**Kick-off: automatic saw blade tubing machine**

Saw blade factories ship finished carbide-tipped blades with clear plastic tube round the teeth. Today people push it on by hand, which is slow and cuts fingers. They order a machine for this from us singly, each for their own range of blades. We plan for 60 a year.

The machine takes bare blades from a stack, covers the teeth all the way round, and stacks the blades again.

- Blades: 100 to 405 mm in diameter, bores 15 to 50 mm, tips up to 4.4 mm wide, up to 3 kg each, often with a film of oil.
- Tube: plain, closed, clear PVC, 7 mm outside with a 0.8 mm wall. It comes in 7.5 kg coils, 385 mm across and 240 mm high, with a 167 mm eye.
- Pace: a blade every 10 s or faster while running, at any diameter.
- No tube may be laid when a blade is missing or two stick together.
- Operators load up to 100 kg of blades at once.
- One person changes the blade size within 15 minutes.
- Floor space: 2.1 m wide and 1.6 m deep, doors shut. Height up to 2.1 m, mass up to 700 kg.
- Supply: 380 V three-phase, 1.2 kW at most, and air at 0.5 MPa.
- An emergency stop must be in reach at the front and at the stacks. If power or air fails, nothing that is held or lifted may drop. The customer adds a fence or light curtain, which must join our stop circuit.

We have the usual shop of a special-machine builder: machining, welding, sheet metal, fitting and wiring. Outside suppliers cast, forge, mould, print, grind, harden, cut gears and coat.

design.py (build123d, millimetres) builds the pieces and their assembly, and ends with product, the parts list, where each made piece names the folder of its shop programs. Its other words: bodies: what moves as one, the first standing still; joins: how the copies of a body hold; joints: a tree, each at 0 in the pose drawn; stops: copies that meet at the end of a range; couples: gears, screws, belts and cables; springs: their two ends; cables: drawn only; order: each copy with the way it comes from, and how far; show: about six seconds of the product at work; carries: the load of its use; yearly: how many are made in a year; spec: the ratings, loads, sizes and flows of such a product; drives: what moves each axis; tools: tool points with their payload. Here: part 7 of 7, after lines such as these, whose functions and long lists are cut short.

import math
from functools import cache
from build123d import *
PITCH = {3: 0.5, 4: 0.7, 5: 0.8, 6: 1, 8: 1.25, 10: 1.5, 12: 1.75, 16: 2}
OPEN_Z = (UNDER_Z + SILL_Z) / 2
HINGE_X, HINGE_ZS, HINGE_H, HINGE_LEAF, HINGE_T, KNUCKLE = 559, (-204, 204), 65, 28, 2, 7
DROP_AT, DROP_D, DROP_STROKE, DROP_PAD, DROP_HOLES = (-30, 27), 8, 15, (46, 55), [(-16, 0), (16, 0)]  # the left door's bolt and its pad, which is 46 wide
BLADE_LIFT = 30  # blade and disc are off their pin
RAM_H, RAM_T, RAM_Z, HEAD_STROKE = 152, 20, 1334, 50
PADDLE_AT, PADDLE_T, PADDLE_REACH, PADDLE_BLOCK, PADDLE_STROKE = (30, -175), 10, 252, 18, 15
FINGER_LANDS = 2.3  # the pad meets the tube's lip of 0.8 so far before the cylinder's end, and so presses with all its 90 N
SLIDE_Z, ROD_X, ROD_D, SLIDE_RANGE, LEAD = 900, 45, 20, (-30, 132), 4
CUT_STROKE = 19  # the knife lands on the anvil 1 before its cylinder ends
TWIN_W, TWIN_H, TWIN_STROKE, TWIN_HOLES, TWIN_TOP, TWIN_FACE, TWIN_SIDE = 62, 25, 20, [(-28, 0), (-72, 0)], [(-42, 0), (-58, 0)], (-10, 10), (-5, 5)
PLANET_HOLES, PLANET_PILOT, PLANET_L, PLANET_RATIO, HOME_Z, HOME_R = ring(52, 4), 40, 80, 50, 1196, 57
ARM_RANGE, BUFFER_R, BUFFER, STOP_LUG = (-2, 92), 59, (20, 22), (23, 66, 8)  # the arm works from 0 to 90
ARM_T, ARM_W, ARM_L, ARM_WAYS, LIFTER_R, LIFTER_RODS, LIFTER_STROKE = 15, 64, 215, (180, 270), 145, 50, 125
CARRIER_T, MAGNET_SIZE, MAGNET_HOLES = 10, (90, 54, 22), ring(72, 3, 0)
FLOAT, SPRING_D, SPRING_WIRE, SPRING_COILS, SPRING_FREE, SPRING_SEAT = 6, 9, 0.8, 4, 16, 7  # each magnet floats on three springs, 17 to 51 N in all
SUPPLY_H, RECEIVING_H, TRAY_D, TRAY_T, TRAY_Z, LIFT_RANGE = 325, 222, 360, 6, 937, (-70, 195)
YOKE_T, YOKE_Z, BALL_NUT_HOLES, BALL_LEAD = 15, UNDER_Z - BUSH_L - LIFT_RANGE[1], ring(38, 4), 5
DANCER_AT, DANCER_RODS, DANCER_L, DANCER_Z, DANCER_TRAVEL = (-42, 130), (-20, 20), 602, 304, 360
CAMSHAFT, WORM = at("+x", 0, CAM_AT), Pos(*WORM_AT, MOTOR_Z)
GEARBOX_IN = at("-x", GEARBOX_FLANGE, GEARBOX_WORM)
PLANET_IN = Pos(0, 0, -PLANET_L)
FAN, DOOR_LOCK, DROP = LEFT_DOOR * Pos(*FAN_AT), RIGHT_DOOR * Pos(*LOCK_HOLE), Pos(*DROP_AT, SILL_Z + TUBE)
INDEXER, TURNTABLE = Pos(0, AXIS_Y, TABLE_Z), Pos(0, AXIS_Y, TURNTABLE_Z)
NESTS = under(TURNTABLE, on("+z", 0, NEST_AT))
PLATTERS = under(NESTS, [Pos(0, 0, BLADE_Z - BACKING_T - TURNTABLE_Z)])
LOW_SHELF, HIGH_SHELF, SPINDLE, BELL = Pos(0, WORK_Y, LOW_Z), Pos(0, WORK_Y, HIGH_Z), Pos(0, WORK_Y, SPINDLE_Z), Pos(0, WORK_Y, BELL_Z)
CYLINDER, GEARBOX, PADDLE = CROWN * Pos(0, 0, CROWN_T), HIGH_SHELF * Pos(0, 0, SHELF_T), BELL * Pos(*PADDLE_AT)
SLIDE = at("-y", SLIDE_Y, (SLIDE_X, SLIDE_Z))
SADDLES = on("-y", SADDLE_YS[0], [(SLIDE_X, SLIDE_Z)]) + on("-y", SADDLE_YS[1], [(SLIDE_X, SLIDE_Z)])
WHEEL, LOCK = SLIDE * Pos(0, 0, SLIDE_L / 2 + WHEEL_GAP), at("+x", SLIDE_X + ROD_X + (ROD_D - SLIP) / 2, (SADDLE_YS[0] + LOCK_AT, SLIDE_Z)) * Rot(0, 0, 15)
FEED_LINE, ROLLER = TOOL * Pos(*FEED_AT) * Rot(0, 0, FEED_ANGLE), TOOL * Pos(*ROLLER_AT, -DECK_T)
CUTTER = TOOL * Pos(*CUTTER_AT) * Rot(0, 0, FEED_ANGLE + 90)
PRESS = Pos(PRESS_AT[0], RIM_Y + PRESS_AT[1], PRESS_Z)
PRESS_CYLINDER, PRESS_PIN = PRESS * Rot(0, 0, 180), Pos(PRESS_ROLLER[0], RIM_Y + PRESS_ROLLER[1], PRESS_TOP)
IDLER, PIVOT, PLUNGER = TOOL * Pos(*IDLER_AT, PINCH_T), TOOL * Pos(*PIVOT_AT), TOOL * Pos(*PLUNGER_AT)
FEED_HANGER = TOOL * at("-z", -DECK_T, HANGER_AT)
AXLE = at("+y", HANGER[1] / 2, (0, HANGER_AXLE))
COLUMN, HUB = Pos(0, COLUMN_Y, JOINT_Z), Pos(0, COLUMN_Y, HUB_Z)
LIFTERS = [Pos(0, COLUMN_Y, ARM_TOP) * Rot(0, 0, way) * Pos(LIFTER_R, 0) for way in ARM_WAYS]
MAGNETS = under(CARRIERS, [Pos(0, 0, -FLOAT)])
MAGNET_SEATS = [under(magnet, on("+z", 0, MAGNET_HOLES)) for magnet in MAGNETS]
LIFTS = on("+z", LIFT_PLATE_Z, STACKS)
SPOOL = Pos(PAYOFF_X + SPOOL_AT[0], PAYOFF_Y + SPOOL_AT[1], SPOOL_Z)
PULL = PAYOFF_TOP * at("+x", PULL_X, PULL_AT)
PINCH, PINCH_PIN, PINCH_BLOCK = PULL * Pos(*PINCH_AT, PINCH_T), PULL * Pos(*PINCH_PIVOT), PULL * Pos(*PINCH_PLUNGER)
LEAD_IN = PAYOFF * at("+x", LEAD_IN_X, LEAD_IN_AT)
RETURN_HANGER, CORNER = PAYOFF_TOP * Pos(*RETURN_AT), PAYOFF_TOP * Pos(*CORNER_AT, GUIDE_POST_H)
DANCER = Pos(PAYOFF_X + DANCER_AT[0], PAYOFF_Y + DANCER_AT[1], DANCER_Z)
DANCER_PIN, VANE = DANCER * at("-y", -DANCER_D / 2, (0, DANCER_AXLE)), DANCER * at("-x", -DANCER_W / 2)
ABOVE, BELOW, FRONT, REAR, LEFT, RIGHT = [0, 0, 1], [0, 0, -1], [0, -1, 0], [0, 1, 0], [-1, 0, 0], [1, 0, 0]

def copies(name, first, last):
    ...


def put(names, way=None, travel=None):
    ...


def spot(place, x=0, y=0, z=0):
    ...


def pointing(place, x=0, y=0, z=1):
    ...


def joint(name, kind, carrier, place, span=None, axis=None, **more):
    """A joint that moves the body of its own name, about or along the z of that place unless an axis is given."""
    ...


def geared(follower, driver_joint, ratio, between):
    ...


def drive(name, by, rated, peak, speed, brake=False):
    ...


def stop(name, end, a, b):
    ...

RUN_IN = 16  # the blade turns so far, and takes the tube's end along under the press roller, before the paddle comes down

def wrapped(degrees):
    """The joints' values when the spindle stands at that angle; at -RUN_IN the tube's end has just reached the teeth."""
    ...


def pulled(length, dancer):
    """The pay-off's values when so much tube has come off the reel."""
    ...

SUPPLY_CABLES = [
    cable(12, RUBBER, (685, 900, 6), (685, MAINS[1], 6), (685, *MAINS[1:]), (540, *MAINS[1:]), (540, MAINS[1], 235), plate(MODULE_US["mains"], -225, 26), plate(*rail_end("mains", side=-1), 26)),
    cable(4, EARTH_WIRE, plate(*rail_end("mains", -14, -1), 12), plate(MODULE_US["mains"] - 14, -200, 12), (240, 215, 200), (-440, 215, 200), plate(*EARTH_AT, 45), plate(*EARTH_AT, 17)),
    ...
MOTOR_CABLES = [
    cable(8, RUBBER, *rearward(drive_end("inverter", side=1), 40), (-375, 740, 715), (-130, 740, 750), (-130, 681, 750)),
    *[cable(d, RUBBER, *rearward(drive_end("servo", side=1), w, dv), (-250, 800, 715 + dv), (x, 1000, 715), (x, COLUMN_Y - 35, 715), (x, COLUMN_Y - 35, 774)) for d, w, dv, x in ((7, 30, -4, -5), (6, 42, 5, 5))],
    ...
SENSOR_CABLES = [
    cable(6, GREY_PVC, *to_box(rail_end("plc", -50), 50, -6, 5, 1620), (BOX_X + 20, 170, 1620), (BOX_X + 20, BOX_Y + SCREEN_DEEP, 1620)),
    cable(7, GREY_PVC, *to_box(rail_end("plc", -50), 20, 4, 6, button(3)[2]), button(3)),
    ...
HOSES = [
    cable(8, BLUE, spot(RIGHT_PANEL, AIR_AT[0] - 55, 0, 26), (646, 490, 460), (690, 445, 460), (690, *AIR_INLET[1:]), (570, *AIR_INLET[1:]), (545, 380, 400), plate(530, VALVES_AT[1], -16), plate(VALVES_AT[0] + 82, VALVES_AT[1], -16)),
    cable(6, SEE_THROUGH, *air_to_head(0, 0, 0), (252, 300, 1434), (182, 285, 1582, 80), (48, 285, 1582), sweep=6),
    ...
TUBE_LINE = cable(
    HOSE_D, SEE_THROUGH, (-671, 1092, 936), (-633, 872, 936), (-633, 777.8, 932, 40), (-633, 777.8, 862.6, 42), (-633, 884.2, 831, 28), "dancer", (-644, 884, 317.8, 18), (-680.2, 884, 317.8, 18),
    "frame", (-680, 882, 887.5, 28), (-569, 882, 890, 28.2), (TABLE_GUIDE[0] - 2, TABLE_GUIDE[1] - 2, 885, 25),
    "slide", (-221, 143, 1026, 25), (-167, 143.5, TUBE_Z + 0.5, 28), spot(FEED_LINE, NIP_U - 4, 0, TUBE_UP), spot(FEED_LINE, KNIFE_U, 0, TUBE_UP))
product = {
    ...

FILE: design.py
    "joints": [
        joint("turntable", "hinge", "frame", TURNTABLE),
        joint("cam", "hinge", "frame", INDEXER * CAMSHAFT),
        joint("index rotor", "hinge", "frame", INDEXER * WORM),
        joint("front nest", "hinge", "turntable", NESTS[0]),  # the clamp pad turns it by friction
        joint("rear nest", "hinge", "turntable", NESTS[1]),
        joint("front blade", "slide", "front nest", PLATTERS[0], (0, BLADE_LIFT), comes_out=True),
        joint("head", "slide", "frame", CYLINDER, (-HEAD_STROKE, 0)),
        joint("spindle", "hinge", "head", SPINDLE),
        joint("spindle rotor", "hinge", "head", GEARBOX * GEARBOX_IN),
        joint("paddle", "slide", "spindle", PADDLE, (0, PADDLE_STROKE)),
        joint("lead screw", "hinge", "frame", SLIDE, [360 * end / LEAD for end in SLIDE_RANGE], REAR, after={"lock": 90, "front blade": BLADE_LIFT}),
        joint("slide", "slide", "frame", SADDLES[0], SLIDE_RANGE, REAR),
        joint("lock", "screw", "slide", LOCK, (0, 90), pitch=PITCH[6], holds_by=["Clamp lever-1", "Slide rod-2"]),
        joint("feed", "hinge", "slide", ROLLER),
        joint("idler lever", "hinge", "slide", PIVOT, (-3.4, 0), holds_by="load"),  # the tube holds it against its plunger, whose pin is drawn fixed
        joint("idler", "hinge", "idler lever", IDLER),
        joint("guide pulley", "hinge", "slide", FEED_HANGER * AXLE),
        joint("cutter", "slide", "slide", CUTTER, (0, CUT_STROKE), pointing(CUTTER, 1, 0, 0)),
        joint("press", "slide", "slide", PRESS, (0, TWIN_STROKE), LEFT),
        joint("press roller", "hinge", "press", PRESS_PIN),
        joint("arm", "hinge", "frame", HUB, ARM_RANGE),
        joint("arm rotor", "hinge", "frame", COLUMN * PLANET_IN),
        joint("left gripper", "slide", "arm", LIFTERS[0], (-LIFTER_STROKE, 0)),
        joint("front gripper", "slide", "arm", LIFTERS[1], (-LIFTER_STROKE, 0)),
        joint("left magnet", "slide", "left gripper", MAGNETS[0], (0, FLOAT)),
        joint("front magnet", "slide", "front gripper", MAGNETS[1], (0, FLOAT)),
        joint("left lift", "slide", "frame", LIFTS[0], LIFT_RANGE),
        joint("right lift", "slide", "frame", LIFTS[1], LIFT_RANGE),
        joint("left lift screw", "hinge", "frame", LIFTS[0]),
        joint("right lift screw", "hinge", "frame", LIFTS[1]),
        joint("spool", "hinge", "frame", SPOOL),  # the drag plunger brakes it with 1.1 N m, and so stops a full reel of 0.33 kg m2 within the pull motor's ramp
        joint("pull roller", "hinge", "frame", PULL),
        joint("pinch lever", "hinge", "frame", PINCH_PIN, (0, 4.3), holds_by="load"),  # the tube holds it against its plunger, whose pin is drawn fixed
        joint("pinch roller", "hinge", "pinch lever", PINCH),
        joint("lead-in pulley", "hinge", "frame", LEAD_IN),
        joint("return pulley", "hinge", "frame", RETURN_HANGER * AXLE),
        joint("corner pulley", "hinge", "frame", CORNER),
        joint("dancer", "slide", "frame", DANCER, (0, DANCER_TRAVEL), holds_by="load"),
        joint("dancer pulley", "hinge", "dancer", DANCER_PIN),
        joint("left door", "hinge", "frame", Pos(-HINGE_X, -KNUCKLE / 2, OPEN_Z), (0, 175), BELOW, holds_by="hand", after={"door lock": 90, "drop bolt": DROP_STROKE}),
        joint("right door", "hinge", "frame", Pos(HINGE_X, -KNUCKLE / 2, OPEN_Z), (0, 175), ABOVE, holds_by="hand", after={"door lock": 90}),
        joint("door lock", "hinge", "right door", DOOR_LOCK, (0, 90), holds_by=["Lock barrel-1", "Door lock-1"]),
        joint("drop bolt", "slide", "left door", DROP, (0, DROP_STROKE), holds_by=["Drop bolt-1", "Drop bolt case-1"]),
    ],
    "stops": [
        stop("head", 0, "Head piston-1", "Cylinder cap-1"),  # downward it ends with the pad on the blade
        stop("slide", SLIDE_RANGE[0], "Saddle-2", "End block-1"), stop("slide", SLIDE_RANGE[1], "Saddle-1", "End block-2"),
        stop("cutter", CUT_STROKE, "Knife-1", "Anvil-1"),
        stop("arm", ARM_RANGE[0], "Buffer pin-1", "Stop lug-1"), stop("arm", ARM_RANGE[1], "Buffer pin-1", "Stop lug-2"),
        stop("left magnet", 0, "Magnet screw-1", "Magnet carrier-1"), stop("left magnet", FLOAT, "Ring magnet-1", "Magnet carrier-1"),
        stop("front magnet", 0, "Magnet screw-4", "Magnet carrier-2"), stop("front magnet", FLOAT, "Ring magnet-2", "Magnet carrier-2"),
        stop("dancer", 0, "Dancer-1", "Dancer stop-1"), stop("dancer", DANCER_TRAVEL, "Dancer-1", "Dancer stop-2"),
        stop("left door", 0, "Left door-1", "Door catch-1"), stop("right door", 0, "Right door-1", "Door catch-2"),
    ],
    "springs": [
        {"copy": f"Magnet spring-{3 * k + n + 1}", "from": [f"{side} magnet", spot(seat)], "to": [f"{side} gripper", spot(seat, z=FLOAT + SPRING_SEAT)]}
        for k, side in enumerate(("left", "front")) for n, seat in enumerate(MAGNET_SEATS[k])
    ],
    "couples": [
        geared("cam", "turntable", 2, ["Indexer cam-1", "Indexer output-1"]),  # the mean of the cam's law: one turn for each half turn
        geared("index rotor", "cam", 30, ["Index worm-1", "Index wheel-1"]),
        geared("spindle rotor", "spindle", 30, ["Spindle worm-1", "Spindle wheel-1"]),
        geared("arm rotor", "arm", PLANET_RATIO, ["Arm sun-1", "Arm planet carrier-1"]),
        geared("left lift screw", "left lift", -360 / BALL_LEAD, ["Ball screw-1", "Ball nut-1"]),
        geared("right lift screw", "right lift", -360 / BALL_LEAD, ["Ball screw-2", "Ball nut-2"]),
        geared("slide", "lead screw", LEAD / 360, ["Lead nut-1", "Lead screw-1"]),
    ],
    "drives": [
        drive("turntable", ["Index motor-1", "Index rotor-1"], 60, 120, 140, True),
        drive("head", ["Head cylinder-1", "Head piston-1"], 980, 980, 150, True),
        drive("spindle", ["Servo-1", "Servo rotor-1"], 13, 39, 240),
        drive("paddle", ["Paddle cylinder-1", "Paddle piston-1"], 90, 90, 100),
        drive("feed", ["Feed motor-1", "Feed rotor-1"], 0.9, 1.2, 1520),
        drive("cutter", ["Cutter cylinder-1", "Cutter piston-1"], 314, 314, 100),
        drive("press", ["Press cylinder-1", "Press piston-1"], 314, 314, 70),
        drive("arm", ["Brake servo-1", "Brake servo rotor-1"], 25, 50, 90, True),
        drive("left gripper", ["Gripper cylinder-1", "Gripper piston-1"], 188, 245, 200, True),
        drive("front gripper", ["Gripper cylinder-2", "Gripper piston-2"], 188, 245, 200, True),
        drive("left lift", ["Lift motor-1", "Lift rotor-1"], 1200, 3000, 20, True),
        drive("right lift", ["Lift motor-2", "Lift rotor-2"], 1200, 3000, 20, True),
        drive("pull roller", ["Pull motor-1", "Pull rotor-1"], 3, 6, 450),
    ],
    "tools": [{"on": f"Ring magnet-{k + 1}", "at": spot(place, z=-MAGNET_SIZE[2]), "payload_kg": 4} for k, place in enumerate(MAGNETS)],
    # 380 V, 3 A from the mains: the five cores end on the mains terminals, whose PE goes straight to the plate's earth stud. L1, L2, L3 and N pass
    #   the isolator and the breaker C6, then the contactor for the inverter (index motor and its brake) and, at 220 V from phase to neutral,
    #   for both servo drivers (arm with its brake, spindle: a power and an encoder cable each) and the 48 V supply.
    # 48 V, 10 A: two lift drivers (lift motors; they pass 24 V to the brakes in the same cable), the feed driver (feed motor) and the pull driver (pull motor, 2.4 A at its peak).
    # 24 V, 6.5 A, ahead of the contactor, loaded with 3.8 A at most: PLC, safety relay, screen, buttons, beacon, valves, brakes, and through the terminal block the fan,
    #   the press valve, and the inputs of the dwell, home (arm, spindle, lifts), dancer, stack and reed switches. Fused relays pole the magnets and lift the arm's brake.
    # The pull motor runs at 0.3 m/s while the vane is off the dancer's lower switch, and starts and stops in 0.6 s; the upper switch stops the machine when the tube jams.
    # The left stack sensor keeps the supply at picking height; the right one sees each finished blade come down, and its lift sinks by 7.
    #   A lift runs by itself only above its home switch, with the tray 100 over the table; below, it creeps only while the start button is held, with the key switch at setting.
    # The head's position sensor measures what the pad has clamped: with no blade, or two, no tube is fed.
    # Either emergency stop opens both channels of the safety relay, which drops the contactor and the dump valve, and the brakes of arm, lifts and indexer fall in;
    #   the magnets keep their hold, and check valves keep head and grippers up. A fence or light curtain, which the user adds, joins the same channels.
    # Earth: a stud each on the plate, the table, the right panel and the operator box, and a strap to a hinge screw of each door. All terminals are finger-safe, behind locked doors.
    # Air at 0.5 MPa: filter regulator, dump valve, and a valve each for head, paddle (through the rotary union), cutter, both grippers and the press.
    #   Each gripper's lowering hose brings the full 0.5 MPa, which opens its check valve; the regulator on the cylinder passes 0.06 MPa of it to the piston,
    #   so that it lands on its magnet's springs with 50 N at most. Throttles in the ports set the speeds of head and grippers.
    # The last entry is the tube itself, from the coil to the knife; it is drawn round, though the rollers flatten it
    "cables": [*SUPPLY_CABLES, *MOTOR_CABLES, *SENSOR_CABLES, *HOSES, TUBE_LINE],
    "order": [
        put(copies("Foot", 1, 4)),
        put(["Left leg-1"], ABOVE, 825),
        put(["Right leg-1"], ABOVE, 825),
        put(copies("Rear leg", 1, 2), ABOVE, 825),
        put(copies("Side rail", 1, 2), LEFT, 75),
        put(copies("Side rail", 3, 4), RIGHT, 75),
        put(["Sill-1"], FRONT, 75),
        put(copies("Cross rail", 1, 2), ABOVE, 75),
        put(copies("Cross rail", 3, 6), ABOVE, 75),
        put(copies("Side strip", 1, 2), LEFT, 15),
        put(copies("Side strip", 3, 4), RIGHT, 15),
        put(copies("End strip", 1, 4), REAR, 15),
        put(["Cabinet floor-1"], BELOW, 70),
        put(["Table-1"], ABOVE, 25),
        put(copies("Bridge pad", 1, 2), ABOVE, 25),
        put(["Slide pad-1"], ABOVE, 20),
        put(copies("Nut M16", 1, 4), ABOVE, 25),
        put(copies("Levelling bolt", 1, 4), ABOVE, 35),
        {"put": ["Toothed washer-1"], "path": [[0, 0, -100], [0, -220, 0]]},
        {"put": ["Cap screw M6x12-1"], "path": [[0, 0, -100], [0, -220, 0]]},
        put(["Guide post-1"], ABOVE, 45),
        put(["Cap screw M6x20-1"], BELOW, 40),
        put(["Guide eye-1"], ABOVE, 40),
        put(copies("Cable bush 40", 1, 2), ABOVE, 25),
        put(copies("Cable bush 22", 1, 2), ABOVE, 25),
        put(["Cable bush 40-3"], BELOW, 25),
        put(copies("Dowel", 1, 4), ABOVE, 40),
        put(copies("Ball bush", 1, 4), BELOW, 90),
        put(copies("Cap screw M5x16", 1, 16), BELOW, 35),
        {"group": "left lift", "steps": [
            put(["Lift plate-1"]),
            put(["Screw support-1", "Support sleeve-1"], ABOVE, 55),
            put(copies("Cap screw M4x12", 1, 4), ABOVE, 30),
            put(["Ball screw-1", "Ball nut-1"], ABOVE, 90),
            put(["Coupling-1"], BELOW, 55),
            put(copies("Motor spacer", 1, 4), BELOW, 80),
            put(["Lift motor-1", "Lift rotor-1"], BELOW, 100),
            put(copies("Cap screw M6x90", 1, 4), BELOW, 240),
            {"group": "left yoke", "steps": [
                put(["Lift yoke-1"]),
                put(copies("Push rod", 1, 2), ABOVE, 20),
                put(copies("Cap screw M8x30", 1, 2), BELOW, 50),
            ]},
            put(["@left yoke"], ABOVE, 280),
            put(copies("Cap screw M5x25", 1, 4), BELOW, 40),
            {"group": "left post", "steps": [
                put(["Lift post-1"]),
                put(["Proximity switch-1"], FRONT, 30),
                put(copies("Cap screw M3x20", 1, 2), FRONT, 35),
            ]},
            put(["@left post"], LEFT, 50),
            put(["Lift post-2"], RIGHT, 35),
            put(copies("Cap screw M10x30", 1, 2), BELOW, 50),
        ]},
        put(["@left lift"], BELOW, 200),
        put(copies("Countersunk screw M10x30", 1, 2), ABOVE, 40),
        {"group": "right lift", "steps": [
            put(["Lift plate-2"]),
            put(["Screw support-2", "Support sleeve-2"], ABOVE, 55),
            put(copies("Cap screw M4x12", 5, 8), ABOVE, 30),
            put(["Ball screw-2", "Ball nut-2"], ABOVE, 90),
            put(["Coupling-2"], BELOW, 55),
            put(copies("Motor spacer", 5, 8), BELOW, 80),
            put(["Lift motor-2", "Lift rotor-2"], BELOW, 100),
            put(copies("Cap screw M6x90", 5, 8), BELOW, 240),
            {"group": "right yoke", "steps": [
                put(["Lift yoke-2"]),
                put(copies("Push rod", 3, 4), ABOVE, 20),
                put(copies("Cap screw M8x30", 3, 4), BELOW, 50),
            ]},
            put(["@right yoke"], ABOVE, 280),
            put(copies("Cap screw M5x25", 5, 8), BELOW, 40),
            {"group": "right post", "steps": [
                put(["Lift post-3"]),
                put(["Proximity switch-2"], FRONT, 30),
                put(copies("Cap screw M3x20", 3, 4), FRONT, 35),
            ]},
            put(["@right post"], LEFT, 50),
            put(["Lift post-4"], RIGHT, 35),
            put(copies("Cap screw M10x30", 3, 4), BELOW, 50),
        ]},
        put(["@right lift"], BELOW, 200),
        put(copies("Countersunk screw M10x30", 3, 4), ABOVE, 40),
        {"group": "electrics", "steps": [
            put(["Electrical plate-1"]),
            put(copies("Cable bush 40", 4, 12), FRONT, 25),
            put(["Earth stud-1"], REAR, 40),
            put(["Toothed washer-2"], FRONT, 25),
            put(["Nut M6-1"], FRONT, 25),
            put(["Inverter-1"], FRONT, 140),
            put(copies("Servo driver", 1, 2), FRONT, 150),
            put(copies("Lift driver", 1, 2), FRONT, 110),
            put(["Feed driver-1"], FRONT, 90),
            put(["Pull driver-1"], FRONT, 90),
            put(["Stepper supply-1"], FRONT, 125),
            put(copies("Lock washer M4", 1, 16), FRONT, 20),
            put(copies("Button screw M4x6", 1, 16), FRONT, 20),
            put(["DIN rail-1"], FRONT, 20),
            put(copies("Lock washer M4", 17, 19), FRONT, 20),
            put(copies("Button screw M4x6", 17, 19), FRONT, 20),
            put(["Terminal block-1"], FRONT, 20),
            put(["PLC-1"], FRONT, 20),
            put(["Safety relay-1"], FRONT, 20),
            put(["Control supply-1"], FRONT, 20),
            put(["Output relays-1"], FRONT, 20),
            put(["Contactor-1"], FRONT, 20),
            put(["Breaker-1"], FRONT, 20),
            put(["Mains terminals-1"], FRONT, 20),
            put(["Duct-1"], FRONT, 70),
            put(copies("Cable tie", 1, 2), FRONT, 25),
            put(copies("Button screw M4x6", 20, 24), FRONT, 20),
            put(["Valve manifold-1"], REAR, 65),
            put(copies("Cap screw M4x30", 1, 4), REAR, 45),
        ]},
        put(["@electrics"], FRONT, 330),
        put(copies("Lock washer M5", 1, 6), FRONT, 25),
        put(copies("Button screw M5x10", 1, 6), FRONT, 25),
        {"group": "index drive", "steps": [
            put(["Indexer-1", "Indexer output-1", "Indexer cam-1"]),
            put(["Dwell flag-1"], RIGHT, 15),
            put(["Lock washer M6-1"], RIGHT, 35),
            put(["Cap screw M6x16-1"], RIGHT, 35),
            put(["Proximity switch-3"], RIGHT, 30),
            put(copies("Cap screw M3x20", 5, 6), RIGHT, 35),
            put(["Index reducer-1", "Index worm-1", "Index wheel-1", "Index motor-1", "Index rotor-1"], LEFT, 100),
            put(copies("Cap screw M6x85", 1, 4), LEFT, 105),
        ]},
        put(["@index drive"], ABOVE, 260),
        put(copies("Cap screw M10x30", 5, 8), ABOVE, 50),
        put(["Steady post-1"], ABOVE, 30),
        put(["Nut M10-1"], ABOVE, 20),
        put(["Steady bolt-1"], ABOVE, 50),
        put(["Slide base-1"], ABOVE, 25),
        {"group": "slide", "steps": [
            put(["Saddle-1"]),
            put(copies("Slide bush", 1, 2), REAR, 35),
            put(["Lead nut-1", "Lead screw-1"], FRONT, 190),
            put(copies("Cap screw M4x12", 9, 10), FRONT, 30),
            put(copies("Slide rod", 1, 2), FRONT, 200),
            {"group": "front saddle", "steps": [
                put(["Saddle-2"]),
                put(copies("Slide bush", 3, 4), REAR, 35),
            ]},
            put(["@front saddle"], FRONT, 130),
            {"group": "front end", "steps": [
                put(["End block-1"]),
                put(["Screw bush-1"], REAR, 35),
            ]},
            put(["@front end"], FRONT, 70),
            {"group": "rear end", "steps": [
                put(["End block-2"]),
                put(["Screw bush-2"], FRONT, 35),
            ]},
            put(["@rear end"], REAR, 70),
            put(copies("Wide washer M8", 1, 2), FRONT, 15),
            put(copies("Wide washer M8", 3, 4), REAR, 15),
            put(copies("Button screw M8x16", 1, 2), FRONT, 35),
            put(copies("Button screw M8x16", 3, 4), REAR, 35),
            put(["Thrust washer-1"], FRONT, 40),
            put(["Shim ring 18-1"], FRONT, 40),
            {"group": "handwheel", "steps": [
                put(["Handwheel-1"]),
                put(["Dial ring-1"], FRONT, 20),
            ]},
            put(["@handwheel"], FRONT, 45),
            put(["Set screw M5x8-1"], ABOVE, 20),
            put(["Wide washer M6-1"], FRONT, 15),
            put(["Button screw M6x12-1"], FRONT, 30),
            put(["Clamp lever-1"], RIGHT, 55),
            put(["Slide skirt-1"], LEFT, 15),
            put(copies("Lock washer M5", 7, 10), LEFT, 25),
            put(copies("Button screw M5x10", 7, 10), LEFT, 25),
        ]},
        put(["@slide"], ABOVE, 30),
        put(copies("Cap screw M8x90", 1, 4), ABOVE, 110),
        {"group": "carriage", "steps": [
            put(["Carriage-1"]),
            put(["Upright-1"], ABOVE, 105),
            put(copies("Countersunk screw M8x25", 1, 3), BELOW, 35),
            put(["Cable clip-1"], RIGHT, 20),
        ]},
        put(["@carriage"], ABOVE, 30),
        put(copies("Cap screw M8x25", 1, 4), ABOVE, 45),
        put(["Press ledge-1"], ABOVE, 20),
        put(copies("Wide washer M6", 2, 3), ABOVE, 15),
        put(copies("Cap screw M6x20", 2, 3), ABOVE, 40),
        {"group": "deck", "steps": [
            put(["Tool deck-1"]),
            put(["Anvil-1"], ABOVE, 40),
            put(["Set screw M4x12-1"], REAR, 25),
            put(["Guide eye-2"], BELOW, 40),
            {"group": "feed", "steps": [
                put(["Feed motor-1", "Feed rotor-1"]),
                put(["Feed roller-1"], ABOVE, 35),
                put(["Set screw M4x5-1"], RIGHT, 15),
            ]},
            put(["@feed"], BELOW, 40),
            put(copies("Cap screw M4x12", 11, 14), BELOW, 70),
            put(["Pulley block-1"], BELOW, 30),
            put(copies("Countersunk screw M4x16", 1, 2), ABOVE, 30),
            put(["Guide pulley-1"], FRONT, 25),
            put(["Shoulder screw-1"], FRONT, 40),
        ]},
        put(["Deck shim-1"], FRONT, 30),
        put(["@deck"], ABOVE, 90),
        put(copies("Countersunk screw M6x20", 1, 3), ABOVE, 30),
        put(["Idler lever-1"], LEFT, 15),
        put(["Idler spacer-1"], ABOVE, 20),
        put(["Washer M5-1"], ABOVE, 15),
        put(["Cap screw M5x16-17"], ABOVE, 35),
        put(["Washer M5-2"], REAR, 15),
        put(["Bearing 625 inner ring-1", "Bearing 625 outer ring-1"], REAR, 20),
        put(["Cap screw M5x12-1"], ABOVE, 30),
        put(["Plunger block-1"], ABOVE, 25),
        put(copies("Cap screw M4x20", 1, 2), ABOVE, 35),
        put(["Idler plunger-1"], REAR, 30),
        put(["Feed guide-1"], ABOVE, 35),
        put(["Guide shoe-1"], ABOVE, 35),
        put(["Slitter-1"], ABOVE, 25),
        put(copies("Cap screw M3x12", 1, 2), ABOVE, 30),
        {"group": "cutter", "steps": [
            put(["Cutter cylinder-1", "Cutter piston-1"]),
            put(["Knife-1"], [-0.866, -0.5, 0], 15),
            put(copies("Lock washer M3", 1, 2), [-0.866, -0.5, 0], 25),
            put(copies("Cap screw M3x8", 1, 2), [-0.866, -0.5, 0], 25),
        ]},
        put(["@cutter"], ABOVE, 40),
        put(copies("Cap screw M4x25", 1, 2), ABOVE, 40),
        put(["Shoe cover-1"], ABOVE, 15),
        put(copies("Cap screw M4x30", 5, 8), ABOVE, 45),
        {"group": "tail press", "steps": [
            put(["Press cylinder-1", "Press piston-1"]),
            put(["Press arm-1"], LEFT, 20),
            put(copies("Cap screw M4x12", 15, 16), LEFT, 30),
            put(["Washer M5-3"], ABOVE, 15),
            put(["Washer M5-4"], ABOVE, 15),
            put(["Bearing 625 inner ring-2", "Bearing 625 outer ring-2"], ABOVE, 15),
            put(["Cap screw M5x12-2"], ABOVE, 30),
        ]},
        put(["@tail press"], ABOVE, 70),
        put(copies("Cap screw M4x25", 3, 4), ABOVE, 40),
        put(["Press valve-1"], ABOVE, 40),
        put(copies("Cap screw M3x25", 1, 2), ABOVE, 40),
        {"group": "turntable", "steps": [
            put(["Turntable-1"]),
            put(["Dowel 6x16-1"], BELOW, 25),
            put(copies("Thin nut M8", 1, 2), BELOW, 15),
            put(copies("Station foot", 1, 2), BELOW, 25),
            {"group": "front nest", "steps": [
                put(["Nest housing-1"]),
                put(["Bearing 6004 inner ring-1", "Bearing 6004 outer ring-1"], ABOVE, 30),
                put(["Shim ring 28-1"], ABOVE, 20),
                put(["Shim ring 42-1"], ABOVE, 20),
                put(["Bearing 6004 inner ring-2", "Bearing 6004 outer ring-2"], ABOVE, 30),
            ]},
            put(["@front nest"], BELOW, 40),
            put(copies("Countersunk screw M5x16", 1, 4), ABOVE, 30),
            put(["Nest spindle-1"], ABOVE, 65),
            put(["Wide washer M8-5"], BELOW, 15),
            put(["Lock washer M8-1"], BELOW, 35),
            put(["Button screw M8x16-5"], BELOW, 35),
            put(["Bore pin-1"], ABOVE, 35),
            put(["Cap screw M6x35-1"], ABOVE, 55),
            {"group": "rear nest", "steps": [
                put(["Nest housing-2"]),
                put(["Bearing 6004 inner ring-3", "Bearing 6004 outer ring-3"], ABOVE, 30),
                put(["Shim ring 28-2"], ABOVE, 20),
                put(["Shim ring 42-2"], ABOVE, 20),
                put(["Bearing 6004 inner ring-4", "Bearing 6004 outer ring-4"], ABOVE, 30),
            ]},
            put(["@rear nest"], BELOW, 40),
            put(copies("Countersunk screw M5x16", 5, 8), ABOVE, 30),
            put(["Nest spindle-2"], ABOVE, 65),
            put(["Wide washer M8-6"], BELOW, 15),
            put(["Lock washer M8-2"], BELOW, 35),
            put(["Button screw M8x16-6"], BELOW, 35),
            put(["Bore pin-2"], ABOVE, 35),
            put(["Cap screw M6x35-2"], ABOVE, 55),
        ]},
        put(["@turntable"], ABOVE, 80),
        put(copies("Cap screw M6x20", 4, 9), ABOVE, 40),
        {"group": "pedestal", "steps": [
            put(["Pedestal foot-1"]),
            put(["Pedestal tube-1"], ABOVE, 175),
            put(["Pedestal flange-1"], ABOVE, 25),
        ]},
        put(["@pedestal"], ABOVE, 30),
        put(copies("Cap screw M10x35", 1, 4), ABOVE, 55),
        put(copies("Dowel 6x16", 2, 3), ABOVE, 25),

        {"group": "column", "steps": [
            put(["Column flange-1"]),
            put(["Column tube-1"], ABOVE, 190),
            put(copies("Column gusset", 1, 4), ABOVE, 85),
            put(copies("Stop lug", 1, 2), ABOVE, 75),
            {"group": "arm drive", "steps": [
                put(["Arm reducer-1", "Arm planet carrier-1", "Arm sun-1"]),
                put(["Brake servo-1", "Brake servo rotor-1"], BELOW, 45),
                put(copies("Cap screw M5x16", 18, 21), BELOW, 35),
            ]},
            put(["@arm drive"], BELOW, 75),
            put(copies("Cap screw M5x20", 1, 4), ABOVE, 35),
            {"group": "arm shaft", "steps": [
                put(["Arm shaft-1"]),
                put(["Bearing 30207 inner ring-1", "Bearing 30207 outer ring-1"], BELOW, 105),
                put(["Bearing 30207 inner ring-2", "Bearing 30207 outer ring-2"], ABOVE, 105),
                put(["Bellows coupling-1"], BELOW, 30),
            ]},
            put(["@arm shaft"], ABOVE, 210),
            put(["Blanking plug-1"], [-0.7071, 0.7071, 0], 20),
            put(["Shim ring 72-1"], ABOVE, 55),
            put(["Cable clip-2"], REAR, 20),
            put(["Column cap-1"], ABOVE, 55),
            put(copies("Countersunk screw M4x16", 3, 8), ABOVE, 30),
            put(["Proximity switch-4"], FRONT, 30),
            put(copies("Cap screw M3x20", 7, 8), FRONT, 35),
            put(["Key 8-1"], RIGHT, 20),
            {"group": "arm hub", "steps": [
                put(["Arm hub-1"]),
                put(["Dowel 6x16-4"], ABOVE, 35),
            ]},
            put(["@arm hub"], ABOVE, 45),
            put(["Wide washer M10-1"], ABOVE, 15),
            put(["Lock washer M10-1"], ABOVE, 40),
            put(["Cap screw M10x20-1"], ABOVE, 40),
        ]},
        put(["@column"], ABOVE, 290),
        put(copies("Cap screw M8x20", 1, 4), ABOVE, 40),
        put(["Supply rod-1"], ABOVE, 30),
        put(["Receiving rod-1"], ABOVE, 30),
        put(copies("Stack tray", 1, 2), ABOVE, 260),
        put(copies("Countersunk screw M8x20", 1, 4), ABOVE, 30),
        put(copies("Backing disc", 1, 2), ABOVE, 35),
        put(copies("Saw blade", 1, 2), ABOVE, 30),
        {"group": "arm", "steps": [
            put(["Swing arm-1"]),
            {"group": "home flag", "steps": [
                put(["Cap screw M6x40-1"]),
                put(["Nut M6-2"], ABOVE, 20),
            ]},
            put(["@home flag"], BELOW, 25),
            put(["Buffer pin-1"], BELOW, 25),
            put(["Gripper cylinder-1", "Gripper piston-1"], LEFT, 145),
            put(copies("Cap screw M6x25", 1, 4), BELOW, 45),
            {"group": "left gripper", "steps": [
                put(["Magnet carrier-1"]),
                put(copies("Magnet spring", 1, 3), BELOW, 20),
                put(["Ring magnet-1"], BELOW, 35),
                put(copies("Magnet screw", 1, 3), ABOVE, 40),
            ]},
            put(["@left gripper"], BELOW, 50),
            put(copies("Cap screw M6x20", 10, 11), BELOW, 40),
            put(["Gripper cylinder-2", "Gripper piston-2"], FRONT, 145),
            put(copies("Cap screw M6x25", 5, 8), BELOW, 45),
            {"group": "front gripper", "steps": [
                put(["Magnet carrier-2"]),
                put(copies("Magnet spring", 4, 6), BELOW, 20),
                put(["Ring magnet-2"], BELOW, 35),
                put(copies("Magnet screw", 4, 6), ABOVE, 40),
            ]},
            put(["@front gripper"], BELOW, 50),
            put(copies("Cap screw M6x20", 12, 13), BELOW, 40),
            put(["Cable tie-3"], FRONT, 25),
            put(["Cap screw M4x12-17"], FRONT, 30),
            put(["Cable tie-4"], RIGHT, 25),
            put(["Cap screw M4x12-18"], RIGHT, 30),
        ]},
        put(["@arm"], ABOVE, 100),
        put(copies("Cap screw M6x30", 1, 4), ABOVE, 50),
        put(["Cable clip-3"], ABOVE, 20),
        {"group": "left sole", "steps": [
            put(["Sole plate-1"]),
            put(copies("Dowel 8x45", 1, 2), ABOVE, 55),
        ]},
        put(["@left sole"], ABOVE, 25),
        {"group": "right sole", "steps": [
            put(["Sole plate-2"]),
            put(copies("Dowel 8x45", 3, 4), ABOVE, 55),
        ]},
        put(["@right sole"], ABOVE, 25),
        put(copies("Washer M12", 1, 8), ABOVE, 15),
        put(copies("Cap screw M12x45", 1, 8), ABOVE, 70),
        {"group": "bridge", "steps": [
            put(["Bridge face-1"]),
            put(["Bridge band-1"], FRONT, 85),
            put(["Bridge band-2"], FRONT, 85),
            put(copies("Bridge side", 1, 2), FRONT, 85),
            put(["Bridge lid-1"], ABOVE, 20),
            put(["Bridge face-2"], FRONT, 15),
            put(copies("Bridge foot", 1, 2), BELOW, 30),
            put(["Head pad-1"], REAR, 25),
        ]},
        put(["@bridge"], ABOVE, 520),
        put(copies("Washer M12", 9, 16), ABOVE, 15),
        put(copies("Cap screw M12x35", 1, 8), ABOVE, 60),
        {"group": "head", "steps": [
            put(["Head back-1"]),
            put(copies("Dowel 6x16", 5, 6), FRONT, 25),
            put(["Guide rail-1", *copies("Guide block", 1, 2)], REAR, 40),
            put(["Guide rail-2", *copies("Guide block", 3, 4)], REAR, 40),
            put(copies("Cap screw M5x16", 22, 29), FRONT, 35),
            put(["Ram plate-1"], REAR, 30),
            put(copies("Cap screw M4x25", 5, 20), REAR, 40),
            put(["Gearbox shelf-1"], ABOVE, 25),
            put(copies("Cap screw M8x30", 7, 8), ABOVE, 50),
            {"group": "quill", "steps": [
                {"group": "spindle", "steps": [
                    put(["Spindle-1"]),
                    put(["Bearing 7204 inner ring-1", "Bearing 7204 outer ring-1"], BELOW, 65),
                    put(["Bearing 7204 inner ring-2", "Bearing 7204 outer ring-2"], ABOVE, 65),
                    put(["Key 5x36-1"], RIGHT, 15),
                ]},
                put(["@spindle"]),
                put(["Quill-1"], BELOW, 130),
                put(["Shim ring 47-1"], ABOVE, 35),
                put(["Quill shelf-1"], ABOVE, 70),
                put(copies("Cap screw M6x20", 14, 17), BELOW, 40),
                put(["Drive sleeve-1"], ABOVE, 60),
                put(["Thin nut M5-1"], LEFT, 15),
                put(["Cap screw M5x8-1"], LEFT, 25),
            ]},
            put(["@quill"], BELOW, 110),
            put(copies("Cap screw M8x30", 5, 6), BELOW, 50),
            put(["Union stator-1", "Union rotor-1"], BELOW, 75),
            put(copies("Cap screw M3x25", 3, 5), BELOW, 40),
            put(["Key 5x28-1"], RIGHT, 15),
            put(["Proximity switch-5"], ABOVE, 25),
            put(copies("Cap screw M3x20", 9, 10), ABOVE, 35),
            {"group": "drive shaft", "steps": [
                put(["Drive shaft-1"]),
                put(["Key 5x36-2", "Key 5x50-1"], RIGHT, 15),
            ]},
            put(["@drive shaft"], ABOVE, 170),
            put(["Set screw M5x6-1"], LEFT, 20),
            {"group": "spindle drive", "steps": [
                put(["Spindle gearbox-1", "Spindle wheel-1", "Spindle worm-1"]),
                put(["Servo-1", "Servo rotor-1"], RIGHT, 45),
                put(copies("Cap screw M5x16", 30, 33), RIGHT, 35),
            ]},
            put(["@spindle drive"], ABOVE, 80),
            put(copies("Cap screw M6x75", 1, 4), ABOVE, 95),
            put(["Head cheek-1"], RIGHT, 20),
            put(["Head cheek-2"], LEFT, 20),
            put(copies("Cap screw M5x16", 34, 39), RIGHT, 35),
            put(copies("Cap screw M5x16", 40, 45), LEFT, 35),
            {"group": "head cylinder", "steps": [
                put(["Head crown-1"]),
                put(["Cylinder foot-1", "Head cylinder-1", "Cylinder cap-1", "Head piston-1"], ABOVE, 75),
                put(copies("Button screw M6x25", 1, 4), BELOW, 40),
            ]},
            put(["@head cylinder"], ABOVE, 70),
            put(copies("Cap screw M8x30", 9, 11), ABOVE, 50),
            put(["Plug socket-1", "Plug hood-1"], ABOVE, 30),
            {"group": "bell", "steps": [
                put(["Clamp bell-1"]),
                put(["Clamp pad-1"], BELOW, 15),
                put(["Paddle arm-1"], ABOVE, 20),
                put(copies("Cap screw M5x16", 46, 47), ABOVE, 35),
                put(["Paddle block-1"], BELOW, 30),
                put(copies("Cap screw M6x20", 18, 19), ABOVE, 40),
                put(["Paddle cylinder-1", "Paddle piston-1"], ABOVE, 55),
                put(["Nut M5-1"], BELOW, 20),
                put(["Paddle finger-1"], BELOW, 20),
                put(["Finger pad-1"], BELOW, 15),
                put(["Quadrant-1"], FRONT, 15),
                put(copies("Lock washer M4", 20, 21), FRONT, 25),
                put(copies("Button screw M4x10", 1, 2), FRONT, 25),
            ]},
            put(["@bell"], BELOW, 40),
            put(["Wide washer M5-1"], BELOW, 35),
            put(["Lock washer M5-11"], BELOW, 45),
            put(["Button screw M5x12-1"], BELOW, 45),
        ]},
        put(["@head"], REAR, 260),
        put(copies("Cap screw M8x25", 5, 8), FRONT, 45),
        {"group": "operator box", "steps": [
            put(["Operator box-1"]),
            put(copies("Box strip", 3, 4), REAR, 15),
            put(["Earth stud-2"], BELOW, 40),
            put(["Toothed washer-3"], ABOVE, 25),
            put(["Nut M6-3"], ABOVE, 25),
        ]},
        put(["@operator box"], ABOVE, 30),
        {"put": ["Box plate-1"], "path": [[0, 0, 35], [0, 120, 0]]},
        {"put": copies("Cap screw M6x12", 2, 5), "path": [[0, 0, 45], [0, 120, 0]]},
        {"put": ["Cable bush 40-13"], "path": [[0, 0, 35], [0, 120, 0]]},
        {"group": "box front", "steps": [
            put(["Box front-1"]),
            put(copies("Box strip", 1, 2), REAR, 15),
        ]},
        put(["@box front"], FRONT, 30),
        put(copies("Lock washer M5", 12, 15), REAR, 25),
        put(copies("Button screw M5x8", 1, 4), REAR, 25),
        put(["Touch screen-1", "Screen glass-1"], FRONT, 50),
        put(copies("Screen clip", 1, 4), REAR, 45),
        put(copies("Cap screw M4x10", 1, 4), REAR, 25),
        put(copies("Legend plate", 1, 8), FRONT, 15),
        put(copies("Selector", 1, 2), FRONT, 80),
        put(["Fault lamp-1"], FRONT, 70),
        put(["Start button-1"], FRONT, 70),
        put(["Key switch-1"], FRONT, 90),
        put(["Stop button-1"], FRONT, 85),
        put(["Reset button-1"], FRONT, 70),
        put(["Emergency stop-1"], FRONT, 85),
        put(["Beacon base-1", "Beacon dome-1"], ABOVE, 155),
        put(["Service socket-1"], LEFT, 40),
        put(copies("Panel nut", 1, 8), REAR, 55),
        put(["Panel nut-9"], BELOW, 27),
        put(["Panel nut-10"], RIGHT, 27),
        {"group": "box cover", "steps": [
            put(["Box cover-1"]),
            put(copies("Gland", 1, 2), REAR, 50),
            put(copies("Panel nut", 11, 12), FRONT, 25),
        ]},
        put(["@box cover"], REAR, 50),
        put(copies("Lock washer M5", 16, 19), REAR, 25),
        put(copies("Button screw M5x8", 5, 8), REAR, 25),
        put(["Left panel-1"], LEFT, 25),
        put(["Short panel-1"], LEFT, 25),
        put(["Short panel-2"], RIGHT, 25),
        put(copies("Lock washer M5", 20, 29), LEFT, 25),
        put(copies("Button screw M5x8", 9, 18), LEFT, 25),
        put(copies("Lock washer M5", 30, 33), RIGHT, 25),
        put(copies("Button screw M5x8", 19, 22), RIGHT, 25),
        {"group": "pay-off", "steps": [
            put(["Payoff deck-1"]),
            put(["Payoff beam-1"], BELOW, 75),
            put(["Payoff apron-1"], BELOW, 70),
            put(["Spool arm-1"], LEFT, 145),
            put(["Pull bracket-1"], ABOVE, 115),
            put(["Lead in lug-1"], BELOW, 50),
            put(["Guide pulley-2"], RIGHT, 25),
            put(["Shoulder screw-2"], RIGHT, 40),
            put(["Pulley block-2"], REAR, 25),
            put(copies("Cap screw M4x20", 3, 4), BELOW, 35),
            put(["Guide pulley-3"], ABOVE, 70),
            put(["Shoulder screw-3"], REAR, 40),
            put(["Drag plunger-1"], BELOW, 55),
            {"group": "dancer", "steps": [
                put(["Dancer tie-1"]),
                put(copies("Dancer rod", 1, 2), ABOVE, 20),
                put(copies("Cap screw M5x20", 5, 6), BELOW, 35),
                put(["Dancer stop-1"], ABOVE, 580),
                {"group": "dancer slider", "steps": [
                    put(["Dancer-1"]),
                    put(["Keeper pin-1"], FRONT, 30),
                ]},
                put(["@dancer slider"], ABOVE, 560),
                put(["Dancer stop-2"], ABOVE, 150),
                put(["Set screw M5x6-2"], REAR, 20),
                put(["Set screw M5x6-3"], FRONT, 20),
                put(["Proximity switch-6"], FRONT, 30),
                put(["Proximity switch-7"], REAR, 30),
                put(copies("Cap screw M3x20", 11, 12), FRONT, 35),
                put(copies("Cap screw M3x20", 13, 14), REAR, 35),
                put(["Dancer vane-1"], LEFT, 15),
                put(copies("Lock washer M3", 3, 4), LEFT, 20),
                put(copies("Cap screw M3x6", 1, 2), LEFT, 20),
                put(["Dancer pulley-1"], FRONT, 25),
                put(["Shoulder screw-4"], FRONT, 40),
            ]},
            put(["@dancer"], BELOW, 30),
            put(copies("Cap screw M5x20", 7, 8), ABOVE, 35),
            put(["Pull motor-1", "Pull rotor-1"], LEFT, 140),
            put(copies("Button screw M4x12", 1, 4), RIGHT, 25),
            put(["Pull roller-1"], RIGHT, 35),
            put(["Set screw M4x5-2"], REAR, 15),
            {"group": "pinch lever", "steps": [
                put(["Pinch lever-1"]),
                put(["Washer M5-6"], RIGHT, 15),
                put(["Bearing 625 inner ring-3", "Bearing 625 outer ring-3"], RIGHT, 15),
                put(["Cap screw M5x12-3"], RIGHT, 25),
            ]},
            put(["@pinch lever"], ABOVE, 40),
            put(["Idler spacer-2"], RIGHT, 20),
            put(["Washer M5-5"], RIGHT, 15),
            put(["Cap screw M5x16-48"], RIGHT, 30),
            {"group": "pinch plunger", "steps": [
                put(["Plunger block-2"]),
                put(["Idler plunger-2"], ABOVE, 30),
            ]},
            put(["@pinch plunger"], ABOVE, 30),
            put(["Guide eye-3"], RIGHT, 40),
            put(["Guide post-2"], ABOVE, 45),
            put(["Countersunk screw M6x20-4"], BELOW, 30),
            put(["Guide pulley-4"], ABOVE, 25),
            put(["Shoulder screw-5"], ABOVE, 40),
            put(copies("Idler spacer", 3, 4), RIGHT, 20),
            put(["Nip guard-1"], RIGHT, 35),
            put(copies("Cap screw M4x30", 9, 10), RIGHT, 45),
            put(["Pull hood-1"], FRONT, 90),
            put(copies("Lock washer M5", 34, 35), FRONT, 25),
            put(copies("Button screw M5x8", 23, 24), FRONT, 25),
        ]},
        put(["@pay-off"], ABOVE, 630),
        put(copies("Cap screw M8x20", 5, 8), ABOVE, 40),
        put(copies("Lock washer M5", 36, 37), RIGHT, 25),
        put(copies("Button screw M5x10", 11, 12), RIGHT, 25),
        put(["Shim ring 47-2"], ABOVE, 15),
        {"group": "spool quill", "steps": [
            {"group": "spool shaft", "steps": [
                put(["Spool shaft-1"]),
                put(["Bearing 6204 inner ring-1", "Bearing 6204 outer ring-1"], ABOVE, 50),
                put(["Bearing 6204 inner ring-2", "Bearing 6204 outer ring-2"], BELOW, 50),
                put(["Key 5-1"], RIGHT, 15),
            ]},
            put(["@spool shaft"]),
            put(["Quill-2"], ABOVE, 110),
        ]},
        put(["@spool quill"], ABOVE, 20),
        put(copies("Cap screw M6x20", 20, 23), ABOVE, 40),
        {"group": "reel", "steps": [
            put(["Reel plate-1"]),
            put(["Reel drum-1"], ABOVE, 20),
            put(["Reel lid-1"], ABOVE, 15),
            put(["Reel hub-1"], BELOW, 30),
            put(copies("Cap screw M5x16", 49, 52), BELOW, 35),
        ]},
        put(["@reel"], ABOVE, 30),
        put(["Set screw M6x12-1"], LEFT, 40),
        put(["Tube coil-1"], ABOVE, 320),
        put(["Reel flange-1"], ABOVE, 80),
        put(copies("Sensor post", 1, 2), ABOVE, 25),
        put(copies("Sensor arm", 1, 2), ABOVE, 90),
        put(["Star knob-1"], [0.682, -0.7314, 0], 40),
        put(["Star knob-2"], [-0.5, -0.866, 0], 40),
        put(["Stack sensor-1"], [-0.682, 0.7314, 0], 30),
        put(["Stack sensor-2"], [0.5, 0.866, 0], 30),
        put(copies("Cap screw M3x25", 6, 7), [-0.682, 0.7314, 0], 40),
        put(copies("Cap screw M3x25", 8, 9), [0.5, 0.866, 0], 40),
        {"group": "left shield", "steps": [
            put(["Left shield-1"]),
            put(["Shield lug-1"], [0.9272, -0.3746, 0], 50),
            put(["Shield lug-2"], RIGHT, 50),
            put(["Shield lug-3"], [0.9272, 0.3746, 0], 50),
        ]},
        put(["@left shield"], ABOVE, 250),
        {"group": "right shield", "steps": [
            put(["Right shield-1"]),
            put(["Shield lug-4"], [-0.9272, 0.3746, 0], 50),
            put(["Shield lug-5"], [-0.9962, 0.0872, 0], 50),
            put(["Shield lug-6"], [-0.9781, -0.2079, 0], 45),
        ]},
        put(["@right shield"], ABOVE, 135),
        put(copies("Cap screw M6x16", 2, 7), ABOVE, 35),
        {"group": "rear panel", "steps": [
            put(["Rear panel-1"]),
            put(["Emergency stop-2"], REAR, 85),
            put(["Panel nut-15"], FRONT, 55),
        ]},
        put(["@rear panel"], REAR, 60),
        put(copies("Lock washer M5", 44, 49), REAR, 25),
        put(copies("Button screw M5x8", 31, 36), REAR, 25),
        put(copies("Door catch", 1, 2), ABOVE, 35),
        put(copies("Button screw M4x8", 3, 6), ABOVE, 25),
        {"group": "left door", "steps": [
            put(["Left door-1"]),
            put(["Bolt pad-1"], REAR, 25),
            put(["Fan-1"], REAR, 50),
            put(["Fan guard-1"], FRONT, 20),
            put(copies("Button screw M4x16", 5, 8), FRONT, 30),
            put(["Frame leaf-1", "Door leaf-1"], FRONT, 20),
            put(["Frame leaf-2", "Door leaf-2"], FRONT, 20),
            put(copies("Button screw M4x8", 7, 12), FRONT, 25),
            put(copies("Nut M4", 1, 6), REAR, 15),
        ]},
        put(["@left door"], FRONT, 60),
        put(copies("Button screw M4x8", 13, 18), FRONT, 25),
        {"put": ["Drop bolt case-1", "Drop bolt-1"], "path": [[0, 0, 30], [0, 40, 0], [200, 0, 0], [0, -150, 0]]},
        {"put": copies("Button screw M5x8", 37, 38), "path": [[0, 60, 0], [200, 0, 0], [0, -150, 0]]},
        {"group": "right door", "steps": [
            put(["Right door-1"]),
            put(["Louvre-1"], FRONT, 20),
            put(copies("Button screw M4x8", 19, 22), REAR, 25),
            put(["Door lock-1", "Lock barrel-1"], FRONT, 40),
            put(["Panel nut-16"], REAR, 35),
            put(["Frame leaf-3", "Door leaf-3"], FRONT, 20),
            put(["Frame leaf-4", "Door leaf-4"], FRONT, 20),
            put(copies("Button screw M4x8", 23, 28), FRONT, 25),
            put(copies("Nut M4", 7, 12), REAR, 15),
        ]},
        put(["@right door"], FRONT, 40),
        put(copies("Button screw M4x8", 29, 34), FRONT, 25),
        # the cam goes on while the right side is still open
        {"put": ["Lock cam-1"], "path": [[0, 80, 0], [700, 0, 0]]},
        {"put": ["Wide washer M5-2"], "path": [[0, 80, 0], [700, 0, 0]]},
        {"put": ["Lock washer M5-50"], "path": [[0, 80, 0], [700, 0, 0]]},
        {"put": ["Button screw M5x10-13"], "path": [[0, 80, 0], [700, 0, 0]]},
        {"group": "right panel", "steps": [
            put(["Right panel-1"]),
            put(["Isolator-1"], LEFT, 75),
            put(["Isolator handle-1"], RIGHT, 45),
            put(copies("Button screw M4x16", 1, 4), RIGHT, 30),
            put(["Earth stud-3"], RIGHT, 40),
            put(["Toothed washer-4"], LEFT, 25),
            put(["Nut M6-4"], LEFT, 25),
            put(["Filter regulator-1"], RIGHT, 70),
            put(copies("Lock washer M4", 22, 23), LEFT, 25),
            put(copies("Button screw M4x8", 1, 2), LEFT, 25),
            put(copies("Gland", 3, 4), RIGHT, 50),
            put(copies("Panel nut", 13, 14), LEFT, 25),
        ]},
        put(["@right panel"], RIGHT, 80),
        put(copies("Lock washer M5", 38, 43), RIGHT, 25),
        put(copies("Button screw M5x8", 25, 30), RIGHT, 25),
    ],
    "show": [
        {"move": {"left lift": 150, "right lift": 105, "left gripper": -85, "front gripper": -122, "head": -45, "paddle": PADDLE_STROKE, "spindle": -RUN_IN}, "seconds": 0.7},
        {"move": {"front gripper": -LIFTER_STROKE, "front magnet": 3, "press": TWIN_STROKE, **wrapped(-RUN_IN), "dancer": 30}, "seconds": 0.3},
        {"move": {"front gripper": -122, "front magnet": 0, **wrapped(0), "dancer": 55}, "seconds": 0.2},
        {"move": {"left gripper": 0, "front gripper": 0, "paddle": FINGER_LANDS}, "seconds": 0.6},
        {"move": {"arm": 90, **wrapped(290), **pulled(600, 205)}, "seconds": 2.1, "steady": True},
        {"move": {"paddle": PADDLE_STROKE, **wrapped(310), **pulled(660, 205)}, "seconds": 0.2, "steady": True},
        {"move": {**wrapped(324), **pulled(690, 210)}, "seconds": 0.1, "steady": True},
        {"move": {"cutter": CUT_STROKE, "front gripper": -122, "left gripper": -122, **pulled(870, 120)}, "seconds": 0.6},
        {"move": {"cutter": 0, "spindle": 360, "front nest": 360 + RUN_IN, "left gripper": 0, "front gripper": 0, **pulled(1050, 30)}, "seconds": 0.6},
        {"move": {"head": 0, "press": 0, "left lift": 153, "right lift": 98, **pulled(1110, 0)}, "seconds": 0.4},
        {"move": {"turntable": 180, "arm": 0, "paddle": 0}, "seconds": 1.4},
    ],
    "carries": [{"on": ["Stack tray-1"], "newtons": 1200}, {"on": ["Stack tray-2"], "newtons": 1200}],
    "spec": {"grams": 600000, "size": [None, None, 1900], "volts": 380, "watts": 1200},
}
